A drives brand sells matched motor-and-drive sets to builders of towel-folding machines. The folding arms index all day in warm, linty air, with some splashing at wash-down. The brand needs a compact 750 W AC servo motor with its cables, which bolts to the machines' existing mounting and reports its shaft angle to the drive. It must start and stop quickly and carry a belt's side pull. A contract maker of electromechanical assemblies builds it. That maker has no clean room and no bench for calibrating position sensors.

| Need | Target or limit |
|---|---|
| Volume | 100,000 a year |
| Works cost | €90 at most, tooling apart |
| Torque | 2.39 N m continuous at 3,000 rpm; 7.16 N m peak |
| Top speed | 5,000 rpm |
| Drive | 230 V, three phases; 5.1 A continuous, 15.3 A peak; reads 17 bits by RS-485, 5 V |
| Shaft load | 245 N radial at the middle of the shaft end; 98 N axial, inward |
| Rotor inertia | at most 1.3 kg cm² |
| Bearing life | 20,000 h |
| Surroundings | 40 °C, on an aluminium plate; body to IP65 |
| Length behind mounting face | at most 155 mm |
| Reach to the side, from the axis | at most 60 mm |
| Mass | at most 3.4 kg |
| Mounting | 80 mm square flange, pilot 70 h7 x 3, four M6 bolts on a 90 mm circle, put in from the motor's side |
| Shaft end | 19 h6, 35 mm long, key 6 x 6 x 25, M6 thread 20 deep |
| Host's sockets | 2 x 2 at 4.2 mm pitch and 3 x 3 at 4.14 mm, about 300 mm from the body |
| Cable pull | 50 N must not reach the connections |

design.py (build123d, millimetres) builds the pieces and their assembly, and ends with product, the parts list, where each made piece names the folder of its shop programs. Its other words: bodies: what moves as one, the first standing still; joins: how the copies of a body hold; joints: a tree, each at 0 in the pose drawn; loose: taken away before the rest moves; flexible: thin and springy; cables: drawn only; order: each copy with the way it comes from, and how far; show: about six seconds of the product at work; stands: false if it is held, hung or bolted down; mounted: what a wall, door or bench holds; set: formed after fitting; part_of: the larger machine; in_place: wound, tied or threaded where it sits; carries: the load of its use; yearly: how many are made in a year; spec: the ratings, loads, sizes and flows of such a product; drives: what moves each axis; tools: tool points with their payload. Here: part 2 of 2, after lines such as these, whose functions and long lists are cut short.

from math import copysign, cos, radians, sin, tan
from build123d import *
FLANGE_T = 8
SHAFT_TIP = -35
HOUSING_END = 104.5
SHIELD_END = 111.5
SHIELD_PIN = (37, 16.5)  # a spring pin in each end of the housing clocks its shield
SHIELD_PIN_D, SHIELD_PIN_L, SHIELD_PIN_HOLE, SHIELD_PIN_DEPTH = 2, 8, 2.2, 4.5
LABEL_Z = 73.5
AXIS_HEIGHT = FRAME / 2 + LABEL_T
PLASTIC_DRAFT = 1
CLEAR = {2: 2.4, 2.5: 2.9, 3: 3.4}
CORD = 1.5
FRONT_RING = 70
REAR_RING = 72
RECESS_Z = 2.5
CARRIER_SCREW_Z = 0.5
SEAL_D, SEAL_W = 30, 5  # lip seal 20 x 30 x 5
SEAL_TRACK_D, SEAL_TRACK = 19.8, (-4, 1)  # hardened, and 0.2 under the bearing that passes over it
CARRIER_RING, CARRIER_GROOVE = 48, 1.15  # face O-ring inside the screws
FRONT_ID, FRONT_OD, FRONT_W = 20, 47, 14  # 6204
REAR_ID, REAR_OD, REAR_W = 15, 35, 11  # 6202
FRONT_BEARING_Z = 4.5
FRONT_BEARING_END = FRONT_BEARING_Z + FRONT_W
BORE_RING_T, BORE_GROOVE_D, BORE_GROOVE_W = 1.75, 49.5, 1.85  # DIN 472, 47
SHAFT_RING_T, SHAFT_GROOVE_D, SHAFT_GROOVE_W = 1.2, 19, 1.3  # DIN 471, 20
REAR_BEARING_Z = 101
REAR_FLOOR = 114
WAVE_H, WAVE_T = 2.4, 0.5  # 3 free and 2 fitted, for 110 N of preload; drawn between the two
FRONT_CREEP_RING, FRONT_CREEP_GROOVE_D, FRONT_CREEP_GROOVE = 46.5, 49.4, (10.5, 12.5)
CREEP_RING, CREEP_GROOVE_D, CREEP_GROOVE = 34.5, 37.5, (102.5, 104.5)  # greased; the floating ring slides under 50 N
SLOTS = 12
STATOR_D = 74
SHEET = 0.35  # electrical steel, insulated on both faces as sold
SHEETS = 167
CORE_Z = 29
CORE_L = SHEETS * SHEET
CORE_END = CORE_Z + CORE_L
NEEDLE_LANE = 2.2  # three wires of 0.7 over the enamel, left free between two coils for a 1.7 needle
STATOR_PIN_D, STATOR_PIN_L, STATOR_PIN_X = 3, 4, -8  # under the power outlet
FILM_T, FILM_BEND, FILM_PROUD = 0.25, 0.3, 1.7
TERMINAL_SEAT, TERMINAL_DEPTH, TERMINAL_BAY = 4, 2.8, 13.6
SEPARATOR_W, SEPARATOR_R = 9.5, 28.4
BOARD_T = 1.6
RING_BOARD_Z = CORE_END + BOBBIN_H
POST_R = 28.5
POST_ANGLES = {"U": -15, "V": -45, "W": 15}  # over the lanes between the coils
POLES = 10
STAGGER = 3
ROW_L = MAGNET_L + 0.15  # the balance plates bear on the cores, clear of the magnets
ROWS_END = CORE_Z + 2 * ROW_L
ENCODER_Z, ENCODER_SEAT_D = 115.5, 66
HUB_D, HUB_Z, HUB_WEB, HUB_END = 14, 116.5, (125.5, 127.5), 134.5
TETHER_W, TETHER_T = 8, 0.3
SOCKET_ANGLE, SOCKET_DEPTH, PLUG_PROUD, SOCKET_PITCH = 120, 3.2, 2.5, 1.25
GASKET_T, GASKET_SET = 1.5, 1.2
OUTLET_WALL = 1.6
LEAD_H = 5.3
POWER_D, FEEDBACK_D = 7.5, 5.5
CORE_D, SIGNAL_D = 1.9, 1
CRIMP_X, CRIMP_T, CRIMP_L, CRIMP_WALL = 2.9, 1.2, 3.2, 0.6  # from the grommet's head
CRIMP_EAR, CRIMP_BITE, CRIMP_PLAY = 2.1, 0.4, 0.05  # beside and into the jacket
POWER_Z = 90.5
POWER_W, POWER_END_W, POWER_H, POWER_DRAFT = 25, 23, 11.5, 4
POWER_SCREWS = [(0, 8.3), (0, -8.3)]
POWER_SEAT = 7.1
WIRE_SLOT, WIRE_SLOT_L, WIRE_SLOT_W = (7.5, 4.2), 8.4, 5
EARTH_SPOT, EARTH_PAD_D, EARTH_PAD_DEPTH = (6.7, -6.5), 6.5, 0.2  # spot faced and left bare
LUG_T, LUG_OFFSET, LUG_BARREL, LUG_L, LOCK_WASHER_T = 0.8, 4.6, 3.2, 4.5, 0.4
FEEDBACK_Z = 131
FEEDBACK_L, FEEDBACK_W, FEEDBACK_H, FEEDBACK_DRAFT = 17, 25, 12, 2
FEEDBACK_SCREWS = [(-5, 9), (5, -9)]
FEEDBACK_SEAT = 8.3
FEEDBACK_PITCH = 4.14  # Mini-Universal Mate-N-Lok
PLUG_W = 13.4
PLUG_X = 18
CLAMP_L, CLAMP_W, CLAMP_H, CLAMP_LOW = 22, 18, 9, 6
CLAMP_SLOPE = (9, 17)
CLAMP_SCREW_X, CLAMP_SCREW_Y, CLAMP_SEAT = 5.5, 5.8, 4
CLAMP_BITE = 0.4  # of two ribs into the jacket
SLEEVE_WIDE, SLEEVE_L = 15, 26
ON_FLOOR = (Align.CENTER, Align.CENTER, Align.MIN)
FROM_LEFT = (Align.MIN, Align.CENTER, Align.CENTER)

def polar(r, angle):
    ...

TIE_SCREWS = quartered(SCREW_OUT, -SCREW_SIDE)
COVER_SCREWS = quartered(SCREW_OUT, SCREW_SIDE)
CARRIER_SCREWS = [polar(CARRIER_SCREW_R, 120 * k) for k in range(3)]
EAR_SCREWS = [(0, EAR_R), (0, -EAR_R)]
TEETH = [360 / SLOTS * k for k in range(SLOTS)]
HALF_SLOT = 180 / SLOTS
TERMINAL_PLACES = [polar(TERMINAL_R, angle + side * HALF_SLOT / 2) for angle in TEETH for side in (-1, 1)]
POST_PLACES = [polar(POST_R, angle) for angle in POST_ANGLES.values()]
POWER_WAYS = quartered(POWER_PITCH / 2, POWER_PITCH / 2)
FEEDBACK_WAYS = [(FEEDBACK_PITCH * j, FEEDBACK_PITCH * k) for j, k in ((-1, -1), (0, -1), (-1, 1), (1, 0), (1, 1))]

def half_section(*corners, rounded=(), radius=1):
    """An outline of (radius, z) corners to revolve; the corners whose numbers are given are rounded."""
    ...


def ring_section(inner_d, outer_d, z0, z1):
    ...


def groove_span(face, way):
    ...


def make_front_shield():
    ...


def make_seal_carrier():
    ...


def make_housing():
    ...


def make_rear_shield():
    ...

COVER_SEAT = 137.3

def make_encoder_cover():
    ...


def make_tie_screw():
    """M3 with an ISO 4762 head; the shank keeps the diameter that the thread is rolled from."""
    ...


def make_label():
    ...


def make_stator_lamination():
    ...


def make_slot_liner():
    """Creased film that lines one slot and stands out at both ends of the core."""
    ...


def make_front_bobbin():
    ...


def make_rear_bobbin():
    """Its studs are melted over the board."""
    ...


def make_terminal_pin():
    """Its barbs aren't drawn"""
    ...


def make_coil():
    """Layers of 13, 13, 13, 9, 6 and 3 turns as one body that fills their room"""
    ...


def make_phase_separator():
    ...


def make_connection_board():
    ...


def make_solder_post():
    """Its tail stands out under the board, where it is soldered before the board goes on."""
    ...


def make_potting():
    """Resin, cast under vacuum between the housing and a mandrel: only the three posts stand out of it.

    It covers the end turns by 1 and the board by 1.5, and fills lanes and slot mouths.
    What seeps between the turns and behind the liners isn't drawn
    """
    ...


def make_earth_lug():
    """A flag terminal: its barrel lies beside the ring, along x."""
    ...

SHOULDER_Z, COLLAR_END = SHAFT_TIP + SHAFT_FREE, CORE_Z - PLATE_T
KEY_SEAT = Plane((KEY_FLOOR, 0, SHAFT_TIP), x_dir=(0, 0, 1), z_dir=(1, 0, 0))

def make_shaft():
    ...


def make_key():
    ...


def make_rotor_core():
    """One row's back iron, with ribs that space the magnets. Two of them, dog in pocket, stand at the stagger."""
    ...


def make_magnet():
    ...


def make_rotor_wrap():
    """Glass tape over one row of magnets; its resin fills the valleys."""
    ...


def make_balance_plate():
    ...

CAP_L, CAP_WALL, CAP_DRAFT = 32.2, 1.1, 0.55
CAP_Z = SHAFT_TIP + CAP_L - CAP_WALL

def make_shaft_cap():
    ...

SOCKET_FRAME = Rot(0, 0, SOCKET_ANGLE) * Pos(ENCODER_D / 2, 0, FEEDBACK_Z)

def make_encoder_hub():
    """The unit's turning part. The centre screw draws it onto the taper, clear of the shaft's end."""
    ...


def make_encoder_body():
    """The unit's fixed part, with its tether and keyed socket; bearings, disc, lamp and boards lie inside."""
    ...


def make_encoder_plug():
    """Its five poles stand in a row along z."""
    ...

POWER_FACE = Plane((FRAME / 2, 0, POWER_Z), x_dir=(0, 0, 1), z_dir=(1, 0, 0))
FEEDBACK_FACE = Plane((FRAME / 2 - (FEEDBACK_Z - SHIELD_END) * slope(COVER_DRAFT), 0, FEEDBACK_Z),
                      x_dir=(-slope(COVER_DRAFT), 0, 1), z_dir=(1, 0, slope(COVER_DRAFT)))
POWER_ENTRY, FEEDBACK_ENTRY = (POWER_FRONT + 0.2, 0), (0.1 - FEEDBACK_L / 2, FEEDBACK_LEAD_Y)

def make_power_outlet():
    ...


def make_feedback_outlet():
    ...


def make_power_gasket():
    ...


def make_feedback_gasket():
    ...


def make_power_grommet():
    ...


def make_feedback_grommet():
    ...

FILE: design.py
def make_crimp_ring(lead_d, outlet_h):
    """As closed into the jacket. Its square flange stands between gasket and roof, so that the lead can't twist"""
    bore = lead_d / 2 - CRIMP_BITE
    with BuildPart() as ring:
        with BuildSketch(Plane.YZ.offset(CRIMP_X)):
            with Locations((0, 2 * CRIMP_PLAY)):
                RectangleRounded(lead_d + 2 * CRIMP_EAR, outlet_h - OUTLET_WALL - 3 * CRIMP_PLAY, 0.5, align=(Align.CENTER, Align.MIN))
        extrude(amount=CRIMP_T)
        with Locations((CRIMP_X + CRIMP_L / 2, 0, LEAD_H)):
            Cylinder(bore + CRIMP_WALL, CRIMP_L, rotation=(0, 90, 0))
            Cylinder(bore, CRIMP_L, rotation=(0, 90, 0), mode=Mode.SUBTRACT)
    return ring.part


# ---------------------------------------------------------------- plugs

def plug_latch(pivot, top, tail, nose):
    """Side view of a rocker latch that stands on a plug's top."""
    with BuildSketch(Plane.XZ) as latch:
        Polygon((pivot - 0.7, top - 0.5), (pivot + 0.7, top - 0.5), (pivot + 0.7, top + 1.6), (nose - 2.8, top + 1.6),
                (nose - 2.8, top + 0.4), (nose - 1.2, top + 0.4), (nose, top + 1.6), (nose - 0.6, top + 2.8),
                (tail + 1.6, top + 2.8), (tail + 1.2, top + 3.4), (tail, top + 3.4), (tail, top + 1.6),
                (pivot - 0.7, top + 1.6), align=None)
    return latch.sketch


def make_power_plug():
    """Its polarised noses are drawn alike"""
    side, body, length = 9.6, 10.6, 19.6
    with BuildPart() as plug:
        Box(body, side, side, align=FROM_LEFT)
        Box(1, side, side + 2.6, align=FROM_LEFT)
        with BuildSketch(Plane.YZ):
            with Locations(*POWER_WAYS):
                RectangleRounded(3.7, 3.7, 0.4)
        extrude(amount=length)
        extrude(plug_latch(8.5, side / 2, 2, 17.5), 1.8, both=True)
        with BuildSketch(Plane.YZ):
            with Locations(*POWER_WAYS):
                Circle(1.3)
        extrude(amount=length, mode=Mode.SUBTRACT)
    return plug.part


def make_feedback_plug():
    body, length = 14.5, 23.7
    with BuildPart() as plug:
        Box(body, PLUG_W, PLUG_W, align=FROM_LEFT)
        Box(1.2, 10, PLUG_W + 1.8, align=FROM_LEFT)  # lips that the clamp shell holds
        with Locations((CLAMP_L - PLUG_X + 0.3, 0, PLUG_W / 2)):
            Box(10.2, 1.2, 1.2, align=FROM_LEFT)  # polarising rib
        with BuildSketch(Plane.YZ):
            with GridLocations(FEEDBACK_PITCH, FEEDBACK_PITCH, 3, 3):
                RectangleRounded(3.4, 3.4, 0.4)
        extrude(amount=length)
        extrude(mirror(plug_latch(12, PLUG_W / 2, 7, 21), Plane.XY, mode=Mode.PRIVATE), 1.8, both=True)
        with BuildSketch(Plane.YZ):
            with GridLocations(FEEDBACK_PITCH, FEEDBACK_PITCH, 3, 3):
                Circle(1.3)
        extrude(amount=length, mode=Mode.SUBTRACT)
    return plug.part


def make_contact(wire_d):
    """A crimp barrel at z = 0 and a socket at the far end."""
    with BuildPart() as contact:
        revolve(half_section((wire_d / 2, 0), (1.32, 0), (1.32, 6), (1, 7), (1, 15), (0.6, 15), (0.6, 8), (0, 8), (0, 4),
                             (wire_d / 2, 4)), Axis.Z)
    return contact.part


def clamp_room():
    """Rooms for the wires, the plug and its lip, and the bed that grips the lead"""
    low, high = CLAMP_SLOPE
    with BuildPart() as room:
        for start, end, width, height in ((low + 0.5, PLUG_X, PLUG_W, CLAMP_LOW - 1),
                                          (high - 2, CLAMP_L + 1, PLUG_W + 0.4, PLUG_W / 2 + 0.15),
                                          (PLUG_X - 0.2, PLUG_X + 1.4, 10.6, PLUG_W / 2 + 1.1)):
            with BuildSketch():
                with Locations((start, 0)):
                    Rectangle(end - start, width, align=(Align.MIN, Align.CENTER))
            extrude(amount=height, taper=PLASTIC_DRAFT)
        for start, end, bite in ((0, low + 1, CLAMP_BITE), (0, CLAMP_SCREW_X - 2.2, 0), (CLAMP_SCREW_X - 1, CLAMP_SCREW_X + 1, 0),
                                 (CLAMP_SCREW_X + 2.2, low + 1, 0)):
            with BuildSketch(Plane.YZ.offset(start)):
                Circle(FEEDBACK_D / 2 - bite)
            extrude(amount=end - start)
    return room.part


def make_clamp_shell():
    """One of two like halves: a screw seat on one side, a nut trap on the other."""
    low, high = CLAMP_SLOPE
    rise = (CLAMP_H - CLAMP_LOW) / (high - low)
    with BuildPart() as shell:
        with BuildSketch():
            RectangleRounded(CLAMP_L, CLAMP_W, 0.8, align=(Align.MIN, Align.CENTER))
        extrude(amount=CLAMP_H, taper=PLASTIC_DRAFT)
        # the slope, stepped into grip ribs
        with BuildSketch(Plane.XZ):
            ribs = [corner for k in range(5) for corner in ((low + 1.6 * k, CLAMP_LOW + 1.6 * k * rise),
                                                            (low + 1.6 * k + 0.4, CLAMP_LOW + 1.6 * (k + 1) * rise))]
            Polygon((-1, CLAMP_LOW), *ribs, (high, CLAMP_H + 1), (-1, CLAMP_H + 1), align=None)
        extrude(amount=CLAMP_W, both=True, mode=Mode.SUBTRACT)
        add(clamp_room(), mode=Mode.SUBTRACT)
        with BuildSketch(Plane.XY.offset(CLAMP_SEAT)):
            with Locations((CLAMP_SCREW_X, CLAMP_SCREW_Y)):
                Circle(2.2)
            with Locations((CLAMP_SCREW_X, -CLAMP_SCREW_Y)):
                RegularPolygon(2.05, 6, major_radius=False)
        extrude(amount=CLAMP_H, mode=Mode.SUBTRACT)
        with Locations((CLAMP_SCREW_X, CLAMP_SCREW_Y), (CLAMP_SCREW_X, -CLAMP_SCREW_Y)):
            Hole(CLEAR[2] / 2)
    return shell.part


def make_sleeve():
    wide, narrow = POWER_D / 2, 2.4
    with BuildPart() as sleeve:
        revolve(half_section((wide, 0), (wide + 0.6, 0), (wide + 0.6, SLEEVE_WIDE), (narrow + 0.6, SLEEVE_WIDE + 1.5),
                             (narrow + 0.6, SLEEVE_L), (narrow, SLEEVE_L), (narrow, SLEEVE_WIDE + 1),
                             (wide, SLEEVE_WIDE - 0.5), rounded=(2, 3)), Axis.Z)
    return sleeve.part


# ---------------------------------------------------------------- standard parts

RING_SHARE, BALL_SHARE = 0.32, 0.3  # of a bearing's outside less its bore


def raceway(bore, outside, width):
    """The room that the balls run through."""
    with BuildPart() as race:
        with Locations((0, 0, width / 2)):
            Torus((bore + outside) / 4, BALL_SHARE * (outside - bore) / 2 + 0.01)
    return race.part


def make_bearing_inner(bore, outside, width):
    with BuildPart() as ring:
        revolve(ring_section(bore, bore + RING_SHARE * (outside - bore), 0, width), Axis.Z)
        chamfer(ring.edges().filter_by(GeomType.CIRCLE).group_by(SortBy.RADIUS)[0], 0.6)
        add(raceway(bore, outside, width), mode=Mode.SUBTRACT)
    return ring.part


def make_bearing_outer(bore, outside, width):
    """The outer ring with its two seals and eight balls."""
    section = outside - bore
    with BuildPart() as ring:
        revolve(ring_section(outside - RING_SHARE * section, outside, 0, width), Axis.Z)
        chamfer(ring.edges().filter_by(GeomType.CIRCLE).group_by(SortBy.RADIUS)[-1], 0.6)
        for z in (0.4, width - 1.2):
            revolve(ring_section(bore + RING_SHARE * section + 0.06, outside - 2, z, z + 0.8), Axis.Z)
        with Locations((0, 0, width / 2)):
            with PolarLocations((bore + outside) / 4, 8, 22.5):
                Sphere(BALL_SHARE * section / 2, rotation=(0, 0, 90))
    return ring.part


def make_lip_seal():
    """Its open side, at z = 0, faces the oil or water outside."""
    shaft, rim, back = SEAL_TRACK_D / 2, SEAL_D / 2 + 0.1, SEAL_W - 1.2
    with BuildPart() as seal:
        revolve(half_section((shaft + 0.4, SEAL_W), (shaft + 0.4, 3.5), (shaft - 0.15, 2), (shaft - 0.15, 1.5), (shaft + 0.4, 0.8),
                             (shaft + 1.4, 0.8), (shaft + 1.4, back), (rim - 1.2, back), (rim - 1.2, 0), (rim - 0.4, 0),
                             (rim, 0.6), (rim, SEAL_W)), Axis.Z)
    return seal.part


def make_spring_pin(d, length):
    """Slotted, as closed by its hole."""
    with BuildPart() as pin:
        Cylinder(d / 2 + 0.02, length, align=ON_FLOOR)
        chamfer(pin.edges().filter_by(GeomType.CIRCLE), 0.2)
        with BuildSketch():
            Circle(0.3 * d)
            Rectangle(d, 0.2, align=(Align.MIN, Align.CENTER))
        extrude(amount=length, mode=Mode.SUBTRACT)
    return pin.part


def make_lock_washer():
    """DIN 6798 A, M3, pressed flat."""
    with BuildPart() as washer:
        with BuildSketch():
            Circle(3)
            Circle(1.6, mode=Mode.SUBTRACT)
            with PolarLocations(3, 9):
                Rectangle(1.4, 0.3, mode=Mode.SUBTRACT)
        extrude(amount=LOCK_WASHER_T)
    return washer.part


def make_retaining_ring(groove_d, edge_d, thickness):
    """An open ring with two eyes; its seated edge has the groove's diameter."""
    eye = (groove_d + 3 * edge_d) / 8
    with BuildPart() as ring:
        with BuildSketch():
            Circle(max(groove_d, edge_d) / 2)
            Circle(min(groove_d, edge_d) / 2, mode=Mode.SUBTRACT)
            with Locations((eye - 0.2, 2.8), (eye - 0.2, -2.8)):
                Circle(1.8)
                Circle(0.9, mode=Mode.SUBTRACT)
            Rectangle(groove_d, 2.4, align=(Align.MIN, Align.CENTER), mode=Mode.SUBTRACT)
        extrude(amount=thickness)
    return ring.part


def make_wave_washer():
    """Three waves"""
    inner, outer, steps = 14, 17.2, 8
    with BuildPart() as wave:
        for k in range(steps + 1):
            lift = (WAVE_H - WAVE_T) * (1 - cos(radians(360 * k / steps))) / 2
            add(ring_section(2 * inner, 2 * outer, lift, lift + WAVE_T).rotate(Axis.Z, 120 * k / steps))
        loft()
    with BuildPart() as washer:
        with PolarLocations(0, 3):
            add(wave.part)
    return washer.part


def make_o_ring(bore):
    with BuildPart() as ring:
        Torus((bore + CORD) / 2, CORD / 2)
    return ring.part


PAN_HEADS = {2: (4, 1.6), 2.5: (5, 2.1), 3: (5.6, 2.4)}


def make_pan_screw(d, length):
    (head, height), point = PAN_HEADS[d], 0.3
    with BuildPart() as screw:
        revolve(half_section((0, -length), (d / 2 - point, -length), (d / 2, point - length), (d / 2, 0),
                             (head / 2, 0), (head / 2, height), (0, height), rounded=(5,), radius=0.55 * height), Axis.Z)
        with BuildSketch(Plane.XY.offset(height)):
            Rectangle(d, d / 4)
            Rectangle(d / 4, d)
        extrude(amount=-0.6 * height, mode=Mode.SUBTRACT)
    return screw.part


def make_cap_screw(length):
    """M3."""
    with BuildPart() as screw:
        revolve(half_section((0, -length), (1.15, -length), (1.5, 0.35 - length), (1.5, 0), (2.75, 0), (2.75, 2.7),
                             (2.5, 3), (0, 3)), Axis.Z)
        with BuildSketch(Plane.XY.offset(3)):
            RegularPolygon(1.25, 6, major_radius=False)
        extrude(amount=-1.65, mode=Mode.SUBTRACT)
    return screw.part


def make_nut():
    """M2."""
    with BuildPart() as nut:
        with BuildSketch():
            RegularPolygon(2, 6, major_radius=False)
            Circle(1, mode=Mode.SUBTRACT)
        extrude(amount=1.6)
    return nut.part


# ---------------------------------------------------------------- places

def aimed(at, heading, climb, roll=0):
    """A frame whose x axis has that heading and climb."""
    return Pos(*at) * Rot(0, 0, heading) * Rot(0, -climb, 0) * Rot(roll, 0, 0)


KEY_ANGLE = 25
MOTOR = Location((0, 0, AXIS_HEIGHT), (-90, 0, 0))
ROTOR = MOTOR * Rot(0, 0, KEY_ANGLE)
CORE_MIDDLE = MOTOR * Pos(0, 0, CORE_Z + CORE_L / 2)
FLIP = Rot(180, 0, 0)
ALONG_X = Rot(0, 90, 0)
POWER_OUTLET = MOTOR * POWER_FACE.location * Pos(0, 0, GASKET_SET)
FEEDBACK_OUTLET = MOTOR * FEEDBACK_FACE.location * Pos(0, 0, GASKET_SET)
POWER_GRIP, FEEDBACK_GRIP = POWER_OUTLET * Pos(*POWER_ENTRY), FEEDBACK_OUTLET * Pos(*FEEDBACK_ENTRY)
POWER_MOUTH, FEEDBACK_MOUTH = (grip * Pos(0, 0, LEAD_H) * ALONG_X for grip in (POWER_GRIP, FEEDBACK_GRIP))
EARTH_PAD = MOTOR * POWER_FACE.location * Pos(*EARTH_SPOT, -EARTH_PAD_DEPTH)
EARTH = EARTH_PAD * Pos(0, 0, LOCK_WASHER_T)
SOCKET = MOTOR * SOCKET_FRAME
SLEEVE = aimed((14, -80.5, 18), 175, 33)
POWER_PLUG = aimed((-21.5, -77, 50.5), 167, 58, -128)
FEEDBACK_PLUG = aimed((44.5, -104, 11.3), 209, 3, -65)
CLAMP_SIDES = (FEEDBACK_PLUG, FEEDBACK_PLUG * FLIP)
ROWS = [ROTOR * Pos(0, 0, CORE_Z + row * ROW_L) * Rot(0, 0, row * STAGGER) for row in range(2)]
CORE_PLACES = [ROWS[0], ROWS[1] * Pos(0, 0, ROW_L) * FLIP]
MAGNET_PLACES = [row * Rot(0, 0, 360 / POLES * k) for row in ROWS for k in range(POLES)]
CONTACT_X = 3

if __name__ == "__main__":
    stator_lamination, rotor_core = make_stator_lamination(), make_rotor_core()
    slot_liner, coil, separator = make_slot_liner(), make_coil(), make_phase_separator()
    magnet, wrap, balance_plate, post = make_magnet(), make_rotor_wrap(), make_balance_plate(), make_solder_post()
    clamp_shell, nut, rear_o_ring, terminal_pin = make_clamp_shell(), make_nut(), make_o_ring(REAR_RING), make_terminal_pin()
    power_contact, feedback_contact = make_contact(CORE_D), make_contact(SIGNAL_D)
    tie_screw, cover_screw, carrier_screw = make_tie_screw(), make_pan_screw(3, 30), make_pan_screw(2.5, 6)
    power_screw, feedback_screw, clamp_screw = make_pan_screw(2.5, 12), make_pan_screw(3, 14), make_pan_screw(2, 10)
    holder_screw, shield_pin = make_pan_screw(3, 6), make_spring_pin(SHIELD_PIN_D, SHIELD_PIN_L)
    assembly = Compound(children=[
        MOTOR * make_front_shield(),  # Front shield-1
        MOTOR * make_housing(),  # Housing-1
        MOTOR * make_rear_shield(),  # Rear shield-1
        MOTOR * make_encoder_cover(),  # Encoder cover-1
        MOTOR * make_seal_carrier(),  # Seal carrier-1
        Location((0, LABEL_Z, 0), (0, 0, 90)) * make_label(),  # Label-1
        *[MOTOR * Pos(x, y, SHIELD_END) * tie_screw for x, y in TIE_SCREWS],  # Tie screw
        *[MOTOR * Pos(*SHIELD_PIN, z - SHIELD_PIN_L / 2) * shield_pin for z in (FLANGE_T, HOUSING_END)],  # Shield pin
        *[MOTOR * Pos(x, y, COVER_SEAT) * cover_screw for x, y in COVER_SCREWS],  # Cover screw
        *[MOTOR * Pos(x, y, CARRIER_SCREW_Z) * FLIP * carrier_screw for x, y in CARRIER_SCREWS],  # Carrier screw
        MOTOR * Pos(0, 0, sum(groove_span(FLANGE_T, 1)) / 2) * make_o_ring(FRONT_RING),  # Front O-ring-1
        MOTOR * Pos(0, 0, sum(groove_span(HOUSING_END, -1)) / 2) * rear_o_ring,  # Rear O-ring-1
        MOTOR * Pos(0, 0, sum(groove_span(SHIELD_END, 1)) / 2) * rear_o_ring,  # Rear O-ring-2
        MOTOR * Pos(0, 0, sum(CREEP_GROOVE) / 2) * make_o_ring(CREEP_RING),  # Creep O-ring-1
        MOTOR * Pos(0, 0, sum(FRONT_CREEP_GROOVE) / 2) * make_o_ring(FRONT_CREEP_RING),  # Front creep O-ring-1
        MOTOR * Pos(0, 0, RECESS_Z - CARRIER_GROOVE / 2) * make_o_ring(CARRIER_RING),  # Carrier O-ring-1
        MOTOR * Pos(0, 0, RECESS_Z - SEAL_W) * make_lip_seal(),  # Lip seal-1
        MOTOR * Pos(0, 0, FRONT_BEARING_Z) * make_bearing_outer(FRONT_ID, FRONT_OD, FRONT_W),  # Front bearing outer-1
        ROTOR * Pos(0, 0, FRONT_BEARING_Z) * make_bearing_inner(FRONT_ID, FRONT_OD, FRONT_W),  # Front bearing inner-1
        MOTOR * Pos(0, 0, REAR_BEARING_Z) * make_bearing_outer(REAR_ID, REAR_OD, REAR_W),  # Rear bearing outer-1
        ROTOR * Pos(0, 0, REAR_BEARING_Z) * make_bearing_inner(REAR_ID, REAR_OD, REAR_W),  # Rear bearing inner-1
        MOTOR * Pos(0, 0, FRONT_BEARING_END) * make_retaining_ring(BORE_GROOVE_D, 42, BORE_RING_T),  # Bore circlip-1
        ROTOR * Pos(0, 0, FRONT_BEARING_Z) * FLIP * make_retaining_ring(SHAFT_GROOVE_D, 24.2, SHAFT_RING_T),  # Shaft circlip-1
        MOTOR * Pos(0, 0, (REAR_BEARING_Z + REAR_W + REAR_FLOOR - WAVE_H) / 2) * make_wave_washer(),  # Wave washer-1
        *[MOTOR * Pos(0, 0, CORE_Z + k * SHEET) * stator_lamination for k in range(SHEETS)],  # Stator lamination
        MOTOR * POWER_FACE.location * Pos(STATOR_PIN_X, 0, -0.2) * FLIP * make_spring_pin(STATOR_PIN_D, STATOR_PIN_L),  # Stator pin-1
        *[CORE_MIDDLE * Rot(0, 0, a + HALF_SLOT) * slot_liner for a in TEETH],  # Slot liner
        MOTOR * Pos(0, 0, CORE_Z) * FLIP * make_front_bobbin(),  # Front bobbin-1
        MOTOR * Pos(0, 0, CORE_END) * make_rear_bobbin(),  # Rear bobbin-1
        *[MOTOR * Pos(x, y, CORE_END + TERMINAL_SEAT - TERMINAL_DEPTH) * terminal_pin for x, y in TERMINAL_PLACES],  # Terminal pin
        *[CORE_MIDDLE * Rot(0, 0, a) * coil for a in TEETH],  # Coil
        *[CORE_MIDDLE * Rot(0, 0, a + HALF_SLOT) * Pos(SEPARATOR_R, FILM_T - NEEDLE_LANE / 2) * Rot(90, 0, 0) * separator
          for a in TEETH],  # Phase separator
        MOTOR * Pos(0, 0, RING_BOARD_Z) * make_connection_board(),  # Connection board-1
        *[MOTOR * Pos(x, y, RING_BOARD_Z + BOARD_T) * post for x, y in POST_PLACES],  # Solder post
        MOTOR * make_potting(),  # Potting-1
        EARTH_PAD * make_lock_washer(),  # Earth washer-1
        EARTH * make_earth_lug(),  # Earth lug-1
        EARTH * Pos(0, 0, LUG_T) * make_pan_screw(3, 4),  # Earth screw-1
        ROTOR * make_shaft(),  # Shaft-1
        ROTOR * KEY_SEAT.location * make_key(),  # Key-1
        ROTOR * Pos(0, 0, CAP_Z) * FLIP * make_shaft_cap(),  # Shaft cap-1
        *[place * rotor_core for place in CORE_PLACES],  # Rotor core
        *[place * magnet for place in MAGNET_PLACES],  # Magnet
        *[row * wrap for row in ROWS],  # Rotor wrap
        *[ROTOR * Pos(0, 0, z) * balance_plate for z in (COLLAR_END, ROWS_END)],  # Balance plate
        ROTOR * make_encoder_hub(),  # Encoder hub-1
        MOTOR * make_encoder_body(),  # Encoder body-1
        ROTOR * Pos(0, 0, HUB_WEB[1]) * make_cap_screw(10),  # Hub screw-1
        *[MOTOR * Pos(x, y, ENCODER_Z + TETHER_T) * holder_screw for x, y in EAR_SCREWS],  # Holder screw
        SOCKET * make_encoder_plug(),  # Encoder plug-1
        POWER_OUTLET * make_power_outlet(),  # Power outlet-1
        MOTOR * POWER_FACE.location * make_power_gasket(),  # Power gasket-1
        POWER_GRIP * make_power_grommet(),  # Power grommet-1
        POWER_GRIP * make_crimp_ring(POWER_D, POWER_H),  # Power crimp ring-1
        *[POWER_OUTLET * Pos(x, y, POWER_SEAT) * power_screw for x, y in POWER_SCREWS],  # Power outlet screw
        FEEDBACK_OUTLET * make_feedback_outlet(),  # Feedback outlet-1
        MOTOR * FEEDBACK_FACE.location * make_feedback_gasket(),  # Feedback gasket-1
        FEEDBACK_GRIP * make_feedback_grommet(),  # Feedback grommet-1
        FEEDBACK_GRIP * make_crimp_ring(FEEDBACK_D, FEEDBACK_H),  # Feedback crimp ring-1
        *[FEEDBACK_OUTLET * Pos(x, y, FEEDBACK_SEAT) * feedback_screw for x, y in FEEDBACK_SCREWS],  # Feedback outlet screw
        SLEEVE * ALONG_X * make_sleeve(),  # Lead sleeve-1
        POWER_PLUG * make_power_plug(),  # Power plug-1
        *[POWER_PLUG * Pos(CONTACT_X, y, z) * ALONG_X * power_contact for y, z in POWER_WAYS],  # Power contact
        FEEDBACK_PLUG * Pos(PLUG_X, 0, 0) * make_feedback_plug(),  # Feedback plug-1
        *[FEEDBACK_PLUG * Pos(PLUG_X + 2 * CONTACT_X, y, z) * ALONG_X * feedback_contact for y, z in FEEDBACK_WAYS],  # Feedback contact
        *[side * clamp_shell for side in CLAMP_SIDES],  # Clamp shell
        *[side * Pos(CLAMP_SCREW_X, CLAMP_SCREW_Y, CLAMP_SEAT) * clamp_screw for side in CLAMP_SIDES],  # Clamp screw
        *[side * Pos(CLAMP_SCREW_X, -CLAMP_SCREW_Y, CLAMP_SEAT) * nut for side in CLAMP_SIDES],  # Clamp nut
    ])


# ---------------------------------------------------------------- wiring

def way(frame, at, heading):
    """A point on a cable and its heading there, both given in that frame."""
    point = (frame * Pos(*at)).position
    ahead = (frame * Pos(*at) * Pos(*heading)).position
    return ["frame", list(point), list((ahead - point).normalized())]


def draped(first, points, last):
    """A lead that lies in a smooth curve through the points."""
    row = [first[1], *points, last[1]]
    return [first, *[way(Location(), at, tuple(Vector(after) - Vector(before))) for before, at, after in zip(row, row[1:], row[2:])], last]


JACKET_IN = CRIMP_X + CRIMP_L + 0.3  # how far the jackets reach into the outlets
WIRE_Z = POWER_Z + WIRE_SLOT[0]
BEND_R = 6.2
POWER_LEAD = [way(POWER_MOUTH, (0, 0, JACKET_IN), (0, 0, -1)),
              *draped(way(POWER_MOUTH, (0, 0, -1), (0, 0, -1)),
                      [(55, 58.5, 36), (70, 49.5, 30), (81, 40, 24), (89, 26, 19), (94, 9, 15), (95, -10, 12), (92, -29, 10),
                       (86, -46, 9), (74, -60, 9), (59, -71, 9), (45, -78, 9), (31, -82, 10)], way(SLEEVE, (0, 0, 0), (1, 0, 0))),
              way(SLEEVE, (SLEEVE_WIDE - 1, 0, 0), (1, 0, 0))]
FEEDBACK_LEAD = [way(FEEDBACK_MOUTH, (0, 0, JACKET_IN), (0, 0, -1)),
                 *draped(way(FEEDBACK_MOUTH, (0, 0, -1), (0, 0, -1)),
                         [(53, 105.5, 29), (60, 83.5, 18), (64, 67, 10), (74, 46, 5), (87, 19, 3), (98, -11, 3), (105, -36, 3),
                          (102, -53, 4), (91, -69, 6), (77, -83, 8), (60, -96, 10)], way(FEEDBACK_PLUG, (0, 0, 0), (1, 0, 0))),
                 way(FEEDBACK_PLUG, (CLAMP_SLOPE[0] + 1, 0, 0), (1, 0, 0))]
CORE_LAY, SIGNAL_LAY = 1.4, 1.2  # radii on which the cores lie in their jackets


def in_jacket(lead, radius, clock, twist=0):
    """A core's points along a lead, off its middle; it twists on its way to the far end, where it lies at that clock."""
    planes = [Plane(tuple(at), x_dir=Vector(0, 0, 1).cross(Vector(heading)), z_dir=tuple(heading)) for _, at, heading in lead]
    return [way(plane.location, (*polar(radius, clock - twist * (1 - k / (len(planes) - 1))), 0), (0, 0, 1))
            for k, plane in enumerate(planes)]


def phase_end(phase, lane):
    """From its post over the resin, out through the housing, and forward between the outlet's screw columns"""
    x, y = WIRE_SLOT[0], WIRE_SLOT[1] + lane * (CORE_D + 0.1)
    post = Vector(*polar(POST_R, POST_ANGLES[phase]), WIRE_Z)
    out = (Vector(STATOR_D / 2 - BEND_R / 2, -y, WIRE_Z) - post).normalized()
    return [way(MOTOR, tuple(post + out * 0.8), tuple(out)), way(MOTOR, (STATOR_D / 2, -y, WIRE_Z), (1, 0, 0)),
            way(POWER_OUTLET, (x, y, LEAD_H - BEND_R), (0, 0, 1)), way(POWER_OUTLET, (x - BEND_R, y - 2.9, LEAD_H), (-1, -0.4, 0))]


# the earth core ends under the outlet, on the housing
LUG_END = [way(EARTH, (x, LUG_OFFSET, LUG_BARREL / 2 + 0.1), (-1, 0, 0)) for x in (LUG_L / 2, -LUG_L / 2)]


def power_core(terminal, contact):
    """From its terminal along lead and sleeve to its contact."""
    return [*terminal, *in_jacket([*POWER_LEAD, way(SLEEVE, (SLEEVE_L, 0, 0), (1, 0, 0))], CORE_LAY, 90 * contact - 60, twist=90),
            *[way(POWER_PLUG, (x, *POWER_WAYS[contact]), (1, 0, 0)) for x in (0, CONTACT_X + 4)]]


LOOP_R, LOOP_ANGLES = 30.5, (SOCKET_ANGLE - 8, 80, 45, 9)  # round the encoder


def signal_core(pole, clock):
    """From the encoder's plug round a loop that lets the cover be lifted off, through the cover, along the lead, to its contact."""
    lane, pitch = pole - 2, SIGNAL_D + 0.05
    return [way(SOCKET, (PLUG_PROUD, 0, SOCKET_PITCH * lane), (1, 0, 0)),
            *[way(MOTOR * Rot(0, 0, angle), (LOOP_R, 0, FEEDBACK_Z + pitch * lane), (0, -1, 0)) for angle in LOOP_ANGLES],
            way(FEEDBACK_OUTLET, (pitch * lane, 1.5, -5.5), (0, 0, 1)),
            way(FEEDBACK_OUTLET, (1.8 + 0.9 * lane, 0.7 * lane, 0), (0.9, -0.1, 1)),
            *in_jacket(FEEDBACK_LEAD, SIGNAL_LAY, clock),
            *[way(FEEDBACK_PLUG, (PLUG_X + x, *FEEDBACK_WAYS[pole]), (1, 0, 0)) for x in (0, 2 * CONTACT_X + 4)]]


# ---------------------------------------------------------------- product

def copies(piece, count):
    return [f"{piece}-{k + 1}" for k in range(count)]


def put(names, side, travel):
    return {"put": [names] if isinstance(names, str) else names, "from": side, "travel": travel}


def toward(frame, heading):
    return way(frame, (0, 0, 0), heading)[2]


FRONT, REAR, SIDE = [0, -1, 0], [0, 1, 0], [1, 0, 0]
STATOR_STACK, ROTOR_CORES = copies("Stator lamination", SHEETS), copies("Rotor core", 2)
MAGNETS, COILS = copies("Magnet", 2 * POLES), copies("Coil", SLOTS)
SLOT_LINERS, BOBBINS = copies("Slot liner", SLOTS), ["Front bobbin-1", "Rear bobbin-1"]
TERMINALS, POSTS = copies("Terminal pin", 2 * SLOTS), copies("Solder post", 3)
LOCKED_SCREWS = [("Tie screw", 4, "Front shield-1"), ("Carrier screw", 3, "Front shield-1"), ("Cover screw", 4, "Rear shield-1"),
                 ("Holder screw", 2, "Rear shield-1"), ("Hub screw", 1, "Shaft-1"), ("Power outlet screw", 2, "Housing-1"),
                 ("Feedback outlet screw", 2, "Encoder cover-1"), ("Earth screw", 1, "Housing-1")]
BLACK_PAINT, BLACK_PLASTIC = "#2b2c31 paint", "#26262b plastic"
ENCODER = "hollow-shaft optical servo encoder, 17 bit, 48 mm, own bearings, 9 mm taper 1:10, spring tether, RS-485, 6000 rpm, 5 V 0.15 A, rated to 115 C"

product = {
    "name": "AC servo motor, 80 mm frame, 750 W",
    "yearly": 100000,
    "pieces": {
        # bright on its turned faces; its rim and back are painted black
        "Front shield": {"folder": "front_shield", "material": "aluminium A380", "finish": "aluminium"},
        "Housing": {"folder": "housing", "material": "aluminium 6063-T6", "finish": BLACK_PAINT},
        "Rear shield": {"folder": "rear_shield", "material": "aluminium A380", "finish": BLACK_PAINT},
        "Encoder cover": {"folder": "encoder_cover", "material": "aluminium A380", "finish": BLACK_PAINT},
        "Seal carrier": {"folder": "seal_carrier", "material": "aluminium A380", "finish": "black paint"},
        "Tie screw": {"folder": "tie_screw", "material": "bolt steel 23MnB4", "finish": "blackened steel"},
        "Label": {"folder": "label", "material": "PET", "finish": "#d8d8dc plastic"},
        "Shaft": {"folder": "shaft", "material": "steel C45", "finish": "steel"},
        "Shaft cap": {"folder": "shaft_cap", "material": "LDPE", "finish": "#3a82d6 plastic", "flexible": True},
        "Stator lamination": {"folder": "stator_lamination", "material": "electrical steel M270-35A", "finish": "steel"},
        "Rotor core": {"folder": "rotor_core", "material": "sintered steel", "finish": "steel"},
        "Balance plate": {"folder": "balance_plate", "material": "brass C260", "finish": "brass"},
        "Front bobbin": {"folder": "front_bobbin", "material": "PBT-GF30 V0", "finish": "#e8e2d0 plastic"},
        "Rear bobbin": {"folder": "rear_bobbin", "material": "PBT-GF30 V0", "finish": "#e8e2d0 plastic", "set": True},
        "Phase separator": {"folder": "phase_separator", "material": "PET", "finish": "white plastic"},
        "Connection board": {"folder": "connection_board", "material": "FR4", "finish": "green plastic"},
        "Power outlet": {"folder": "power_outlet", "material": "PA6-GF30 V0", "finish": BLACK_PLASTIC},
        "Feedback outlet": {"folder": "feedback_outlet", "material": "PA6-GF30 V0", "finish": BLACK_PLASTIC},
        "Power gasket": {"folder": "power_gasket", "material": "rubber NBR", "finish": "black rubber"},
        "Feedback gasket": {"folder": "feedback_gasket", "material": "rubber NBR", "finish": "black rubber"},
        "Power grommet": {"folder": "power_grommet", "material": "rubber NBR", "finish": "black rubber"},
        "Feedback grommet": {"folder": "feedback_grommet", "material": "rubber NBR", "finish": "black rubber"},
        "Clamp shell": {"folder": "clamp_shell", "material": "PA6-GF30", "finish": BLACK_PLASTIC},
        # only the wire is bought; a needle winds it in place, neighbouring teeth in opposite senses
        "Coil": {"bought": "enamelled copper wire 0.63 mm, grade 2, 8.5 m in 57 turns, 0.46 ohm, 2.55 A", "material": "copper", "finish": "copper", "grams": 24.7},
        "Terminal pin": {"bought": "barbed bobbin terminal pin 1.0 x 7.5, tinned, 8 A", "material": "phosphor bronze", "finish": "tin", "grams": 0.05},
        "Potting": {"bought": "filled epoxy potting resin, class F, V-0, 1 W/m K", "material": "epoxy", "finish": "black plastic", "grams": 67},
        # bought ready creased; a motor maker's own lining machine would crease them from the coil
        "Slot liner": {"bought": "creased slot liner, polyester film 0.25 mm, class B, 61.85 long", "material": "PET", "finish": "white plastic", "grams": 0.8},
        "Magnet": {"bought": "NdFeB arc magnet N45SH, 29.15 x 10 x 3", "material": "NdFeB", "finish": "nickel", "grams": 5.3},

        "Rotor wrap": {"bought": "glass banding tape with epoxy resin, 0.15 mm", "material": "glass fibre tape", "finish": "#d9cf9a plastic", "grams": 4.3},
        # the bearings' seals are non-contact, to run cool; the lip seal and the O-rings keep the body tight
        "Front bearing outer": {"bought": "sealed deep-groove ball bearing 6204-2RZ C3, 20 x 47 x 14", "material": "bearing steel 100Cr6", "finish": "steel", "grams": 77},
        "Front bearing inner": {"bought": "sealed deep-groove ball bearing 6204-2RZ C3, 20 x 47 x 14", "material": "bearing steel 100Cr6", "finish": "steel", "grams": 29},
        "Rear bearing outer": {"bought": "sealed deep-groove ball bearing 6202-2RZ C3, 15 x 35 x 11", "material": "bearing steel 100Cr6", "finish": "steel", "grams": 32},
        "Rear bearing inner": {"bought": "sealed deep-groove ball bearing 6202-2RZ C3, 15 x 35 x 11", "material": "bearing steel 100Cr6", "finish": "steel", "grams": 13},
        "Bore circlip": {"bought": "circlip DIN 472 47 x 1.75", "material": "spring steel", "finish": "blackened steel", "grams": 7, "flexible": True},
        "Shaft circlip": {"bought": "circlip DIN 471 20 x 1.2", "material": "spring steel", "finish": "blackened steel", "grams": 1.5, "flexible": True},
        "Wave washer": {"bought": "wave washer for a 35 mm bearing, 34.4 x 28 x 0.5, 3 high", "material": "spring steel", "finish": "blackened steel", "grams": 1.2, "flexible": True},
        "Lip seal": {"bought": "radial shaft seal 20 x 30 x 5, NBR", "material": "rubber NBR", "finish": "black rubber", "grams": 4},
        "Front O-ring": {"bought": "ORING 70x1.5", "material": "rubber NBR"},
        "Rear O-ring": {"bought": "ORING 72x1.5", "material": "rubber NBR"},
        "Carrier O-ring": {"bought": "ORING 48x1.5", "material": "rubber NBR"},
        "Creep O-ring": {"bought": "ORING 34.5x1.5", "material": "rubber NBR"},
        "Front creep O-ring": {"bought": "ORING 46.5x1.5", "material": "rubber NBR"},
        "Shield pin": {"bought": "spring pin ISO 8752 2 x 8", "material": "spring steel", "finish": "blackened steel", "grams": 0.12},
        "Stator pin": {"bought": "spring pin ISO 8752 3 x 4", "material": "spring steel", "finish": "blackened steel", "grams": 0.14},
        "Key": {"bought": "parallel key DIN 6885 A 6 x 6 x 25", "material": "steel C45", "finish": "steel", "grams": 6.7},
        # centred, gapped and calibrated by its maker to 1 arc minute; it interpolates and counts in its own circuit
        "Encoder body": {"bought": ENCODER, "material": "aluminium 6061-T6", "finish": "black plastic", "grams": 65},
        "Encoder hub": {"bought": ENCODER, "material": "stainless steel 303", "finish": "steel", "grams": 18},
        "Encoder plug": {"bought": "crimp plug JST GHR-05V-S, 50 V 1 A", "material": "PA6", "finish": "white plastic", "grams": 0.15},
        "Solder post": {"bought": "turret solder terminal 1.5 mm, tinned, 20 A", "material": "brass C360", "finish": "tin", "grams": 0.15},
        "Earth lug": {"bought": "crimp flag ring terminal M3, 0.5 to 1.5 mm2, tinned", "material": "copper", "finish": "tin", "grams": 0.36},
        "Earth washer": {"bought": "serrated lock washer DIN 6798 A 3.2", "material": "spring steel", "finish": "zinc steel", "grams": 0.06},
        "Power crimp ring": {"bought": "strain relief crimp ring with square flange for 7.5 mm cable", "material": "brass C260", "finish": "brass", "grams": 1},
        "Feedback crimp ring": {"bought": "strain relief crimp ring with square flange for 5.5 mm cable", "material": "brass C260", "finish": "brass", "grams": 1},
        "Lead sleeve": {"bought": "heat-shrink sleeve 9.5 mm, 26 long", "material": "LDPE", "finish": BLACK_PLASTIC, "grams": 0.4},
        "Power plug": {"bought": "plug housing Mini-Fit Jr. 2 x 2, 600 V 9 A", "material": "PA6 V0", "finish": BLACK_PLASTIC, "grams": 1.3},
        "Power contact": {"bought": "crimp socket contact Mini-Fit Jr., 9 A", "material": "brass C260", "finish": "tin", "grams": 0.2},
        "Feedback plug": {"bought": "plug housing Mini-Universal Mate-N-Lok 3 x 3", "material": "PA6 V0", "finish": BLACK_PLASTIC, "grams": 2.8},
        "Feedback contact": {"bought": "crimp contact Mini-Universal Mate-N-Lok, AWG 26 to 22", "material": "brass C260", "finish": "tin", "grams": 0.2},
        "Cover screw": {"bought": "ISO7045 M3x30", "finish": "blackened steel"},
        "Carrier screw": {"bought": "ISO7045 M2.5x6", "finish": "blackened steel"},
        "Power outlet screw": {"bought": "ISO7045 M2.5x12", "finish": "blackened steel"},
        "Feedback outlet screw": {"bought": "ISO7045 M3x14", "finish": "blackened steel"},
        "Earth screw": {"bought": "ISO7045 M3x4"},
        "Holder screw": {"bought": "ISO7045 M3x6"},
        "Hub screw": {"bought": "ISO4762 M3x10"},
        "Clamp screw": {"bought": "ISO7045 M2x10", "finish": "blackened steel"},
        "Clamp nut": {"bought": "ISO4032 M2", "finish": "blackened steel"},
    },
    "bodies": {
        "frame": ["Front shield-1", "Housing-1", "Rear shield-1"],
        "rotor": ["Shaft-1", "Key-1", *ROTOR_CORES, *MAGNETS, *copies("Rotor wrap", 2), *copies("Balance plate", 2),
                  "Front bearing inner-1", "Rear bearing inner-1", "Shaft circlip-1", "Encoder hub-1", "Hub screw-1"],
        "cap": ["Shaft cap-1"],
    },
    "joins": [
        # stator: insulated sheets, bonded with adhesive and shrunk into the housing; the resin sets liners, bobbins, coils and separators
        *[[a, b, "glue"] for a, b in zip(STATOR_STACK, STATOR_STACK[1:])],
        *[[sheet, "Housing-1", "press"] for sheet in STATOR_STACK],
        *[[pin, "Housing-1", "press"] for pin in ["Stator pin-1", *copies("Shield pin", 2)]],
        ["Front bobbin-1", STATOR_STACK[0], "glue"],
        ["Rear bobbin-1", STATOR_STACK[-1], "glue"],
        *[[coil, bobbin, "glue"] for coil in COILS for bobbin in BOBBINS],
        *[[film, coil, "glue"] for film, coil in zip(SLOT_LINERS + copies("Phase separator", SLOTS), 2 * COILS)],
        ["Rear bobbin-1", "Connection board-1", "stake"],
        *[[pin, "Rear bobbin-1", "press"] for pin in TERMINALS],
        *[[pin, COILS[k // 2], "solder"] for k, pin in enumerate(TERMINALS)],
        *[[pin, "Connection board-1", "solder"] for pin in TERMINALS + POSTS],
        *[["Potting-1", part, "glue"] for part in ["Housing-1", "Connection board-1", *BOBBINS, *COILS]],
        # rotor
        *[[ring, "Shaft-1", "press"] for ring in ROTOR_CORES + copies("Balance plate", 2)],
        *[[plate, core, "glue"] for plate, core in zip(copies("Balance plate", 2), ROTOR_CORES)],
        *[[magnet, ROTOR_CORES[k // POLES], "glue"] for k, magnet in enumerate(MAGNETS)],
        *[[f"Rotor wrap-{k // POLES + 1}", magnet, "glue"] for k, magnet in enumerate(MAGNETS)],
        ["Key-1", "Shaft-1", "press"],
        ["Front bearing inner-1", "Shaft-1", "press"],
        ["Rear bearing inner-1", "Shaft-1", "press"],
        ["Front bearing outer-1", "Front shield-1", "press"],
        ["Front creep O-ring-1", "Front shield-1", "press"],
        # only the rubber's friction holds this ring against turning; it still slides along its seat
        ["Rear bearing outer-1", "Creep O-ring-1", "press"],
        ["Creep O-ring-1", "Rear shield-1", "press"],
        ["Bore circlip-1", "Front shield-1", "snap"],
        ["Shaft circlip-1", "Shaft-1", "snap"],
        ["Lip seal-1", "Seal carrier-1", "press"],
        # leads; crimp rings and lug are crimped, and the sleeve shrunk, on cables that take no join
        ["Encoder plug-1", "Encoder body-1", "press"],  # it latches; the latch isn't drawn
        # the contacts are crimped on their cores and snap in by lances that aren't drawn
        *[[contact, "Power plug-1", "press"] for contact in copies("Power contact", 4)],
        *[[contact, "Feedback plug-1", "press"] for contact in copies("Feedback contact", 5)],
        ["Label-1", "Housing-1", "glue"],
        # removable thread locker; it also seals the outlets' threads, which run through the wall
        *[[screw, part, "glue"] for piece, count, part in LOCKED_SCREWS for screw in copies(piece, count)],
    ],
    "joints": [
        {"name": "shaft", "type": "hinge", "on": "frame", "moves": "rotor", "at": [0, FRONT_BEARING_Z + FRONT_W / 2, AXIS_HEIGHT], "axis": REAR},
        # the shipping cap sticks on the shaft; it is pulled off before the motor runs, and so is listed on the frame
        {"name": "cap", "type": "slide", "on": "frame", "moves": "cap", "at": [0, SHAFT_TIP, AXIS_HEIGHT], "axis": FRONT,
         "range": [0, CAP_L + 2], "loose": True},
    ],
    "drives": [{"joint": "shaft", "by": ["Coil-1", "Magnet-1"], "rated": 2.39, "peak": 7.16, "speed": 30000, "brake": False}],
    "tools": [{"on": "Shaft-1", "at": [0, SHAFT_TIP / 2, AXIS_HEIGHT], "payload_kg": 25}],
    # Rails, both from the drive in the host's cabinet:
    #   three phases, pulsed from a 230 V supply, 5.1 A rated and 15.3 A peak: power plug, power lead (red U, white V,
    #   black W), solder posts, connection board, terminal pins, coils (2.55 A each), star point. The green-yellow core
    #   earths the housing under the outlet: lug on a serrated washer on a bare pad.
    #   Cores of 0.75 mm2 and contacts bear 9 A for good, and the peak for the seconds that the drive allows it.
    #   5 V, 0.15 A: feedback plug, feedback lead, encoder plug, encoder. Its socket's poles, from front to rear, are
    #   data B, data A (RS-485), screen, ground and 5 V.
    # The motor has no brake, fan, fuse or stop button: the drive limits the current and trips on overload, its supply is
    # fused, and the host's emergency stop cuts it.
    "cables": [
        {"d": POWER_D, "finish": "black rubber", "through": POWER_LEAD},  # jacket
        {"d": FEEDBACK_D, "finish": "black rubber", "through": FEEDBACK_LEAD},  # jacket
        {"d": CORE_D, "finish": "#e0245e plastic", "through": power_core(phase_end("U", 0), 2)},
        {"d": CORE_D, "finish": "white plastic", "through": power_core(phase_end("V", 1), 3)},
        {"d": CORE_D, "finish": "black plastic", "through": power_core(phase_end("W", -1), 1)},
        {"d": CORE_D, "finish": "#9cc84a plastic", "through": power_core(LUG_END, 0)},
        # data B, data A, screen, ground, 5 V
        *[{"d": SIGNAL_D, "finish": f"{colour} plastic", "through": signal_core(pole, clock)}
          for pole, (colour, clock) in enumerate((("white", 144), ("blue", -144), ("grey", 72), ("black", -72), ("red", 0)))],
    ],
    "order": [
        {"group": "terminals", "steps": [{"put": ["Rear bobbin-1"]}, put(TERMINALS, REAR, 10)]},
        {"group": "board", "steps": [{"put": ["Connection board-1"]}, put(POSTS, REAR, 10)]},
        {"group": "core", "steps": [
            {"put": STATOR_STACK[:1]},
            *[put(sheet, REAR, 2) for sheet in STATOR_STACK[1:]],
            put(SLOT_LINERS, REAR, 65),
            put("Front bobbin-1", FRONT, 10),
            put("@terminals", REAR, 10),
            *[{"put": [name], "in_place": "wound"} for name in COILS],
            put(copies("Phase separator", SLOTS), REAR, 75),
            put("@board", REAR, 10)]},
        # the stack's notch runs over the pin as it drops into the hot housing; the potting mould plugs the wall's holes
        {"group": "stator", "steps": [
            {"put": ["Housing-1"]},
            put("Stator pin-1", SIDE, 10),
            put("@core", REAR, 85),
            {"put": ["Potting-1"], "in_place": "poured"},
            put("Shield pin-1", FRONT, 10),
            put("Shield pin-2", REAR, 10)]},
        {"group": "rotor cores", "steps": [{"put": ROTOR_CORES[:1]}, put(ROTOR_CORES[1], REAR, 5)]},
        {"group": "rotor", "steps": [
            {"put": ["Shaft-1"]},
            put("Balance plate-1", REAR, 100),
            put("@rotor cores", REAR, 100),
            *[put(name, toward(seat, SIDE), 10) for name, seat in zip(MAGNETS, MAGNET_PLACES)],
            put("Balance plate-2", REAR, 40),
            {"put": ["Rotor wrap-1"], "in_place": "wound"},
            {"put": ["Rotor wrap-2"], "in_place": "wound"},
            put(["Rear bearing inner-1", "Rear bearing outer-1"], REAR, 30)]},
        {"put": ["Front shield-1"]},
        put("Front creep O-ring-1", REAR, 15),
        put(["Front bearing outer-1", "Front bearing inner-1"], REAR, 25),
        put("Bore circlip-1", REAR, 10),
        put("Front O-ring-1", REAR, 20),
        put("@rotor", REAR, 65),
        put("Shaft circlip-1", FRONT, 45),
        put("@stator", REAR, 120),
        # the power lead comes with grommet, crimp ring and lug; it is wired in the open, and its outlet goes on last
        *[put(name, SIDE, 15) for name in ("Power gasket-1", "Earth washer-1", "Power grommet-1", "Power crimp ring-1",
                                           "Earth lug-1", "Earth screw-1", "Power outlet-1")],
        put(copies("Power outlet screw", 2), SIDE, 20),
        {"group": "rear end", "steps": [
            {"put": ["Rear shield-1"]},
            put("Rear O-ring-1", FRONT, 10),
            put("Rear O-ring-2", REAR, 10),
            put("Creep O-ring-1", FRONT, 10)]},
        put("Wave washer-1", REAR, 20),
        put("@rear end", REAR, 30),
        put(copies("Tie screw", 4), REAR, 120),
        {"group": "seal", "steps": [{"put": ["Seal carrier-1"]}, put("Lip seal-1", REAR, 10), put("Carrier O-ring-1", REAR, 10)]},
        put("@seal", FRONT, 45),
        put(copies("Carrier screw", 3), FRONT, 45),
        # the encoder's zero is written over its data line afterwards, with the rotor locked by current
        put(["Encoder hub-1", "Encoder body-1"], REAR, 20),
        put("Hub screw-1", REAR, 25),
        put(copies("Holder screw", 2), REAR, 30),
        # the feedback lead's inner plug passes gasket and cover, and is plugged in before the cover is lowered
        {"group": "cover", "steps": [
            {"put": ["Encoder cover-1"]},
            *[put(names, toward(FEEDBACK_OUTLET, (0, 0, 1)), 20)
              for names in ("Feedback gasket-1", "Feedback grommet-1", "Feedback crimp ring-1", "Feedback outlet-1",
                            copies("Feedback outlet screw", 2))]]},
        put("Encoder plug-1", toward(SOCKET, (1, 0, 0)), 20),
        put("@cover", REAR, 30),
        put(copies("Cover screw", 4), REAR, 40),
        put("Lead sleeve-1", toward(SLEEVE, (1, 0, 0)), 30),
        {"group": "power plug", "steps": [
            {"put": ["Power plug-1"]}, put(copies("Power contact", 4), toward(POWER_PLUG, (-1, 0, 0)), 20)]},
        put("@power plug", toward(POWER_PLUG, (1, 0, 0)), 30),
        {"group": "feedback plug", "steps": [
            {"put": ["Feedback plug-1"]},
            put(copies("Feedback contact", 5), toward(FEEDBACK_PLUG, (-1, 0, 0)), 25),
            *[put(f"{piece}-{k + 1}", toward(side, (0, 0, 1)), 20)
              for piece in ("Clamp shell", "Clamp nut", "Clamp screw") for k, side in enumerate(CLAMP_SIDES)]]},
        put("@feedback plug", [0, 0, 1], 30),
        put("Key-1", toward(ROTOR, (1, 0, 0)), 50),
        put("Label-1", [0, 0, -1], 5),
        put("Shaft cap-1", FRONT, 33),
    ],
    "show": [
        {"move": {"cap": CAP_L + 2}, "seconds": 1},
        {"move": {"shaft": -90}, "seconds": 0.7},
        {"move": {"shaft": -180}, "seconds": 0.7},
        {"move": {"shaft": -900}, "seconds": 1.8, "steady": True},
        {"move": {"shaft": 0}, "seconds": 1.8},
    ],
    "carries": [{"on": ["Shaft-1"], "newtons": 245}, {"on": ["Shaft-1"], "newtons": 98, "way": REAR}],
    "stands": False,
    "mounted": ["Front shield-1"],
    "part_of": "towel folding machine",
    "spec": {
        "grams": 3100, "volts": 230, "watts": 750, "ip": 65,  # IP65 holds for the body; the plugs are unsealed
        "mates": [["Front shield-1", "PCD 90"], ["Shaft-1", "M6"]],
        "loads": [{"on": "Shaft-1", "newtons": 245, "way": [0, 0, -1], "at": [0, SHAFT_TIP / 2, AXIS_HEIGHT]},
                  {"on": "Shaft-1", "newtons": 98, "way": REAR, "at": [0, SHAFT_TIP, AXIS_HEIGHT]},
                  {"joint": "shaft", "newton_metres": 7.16}],
    },
}
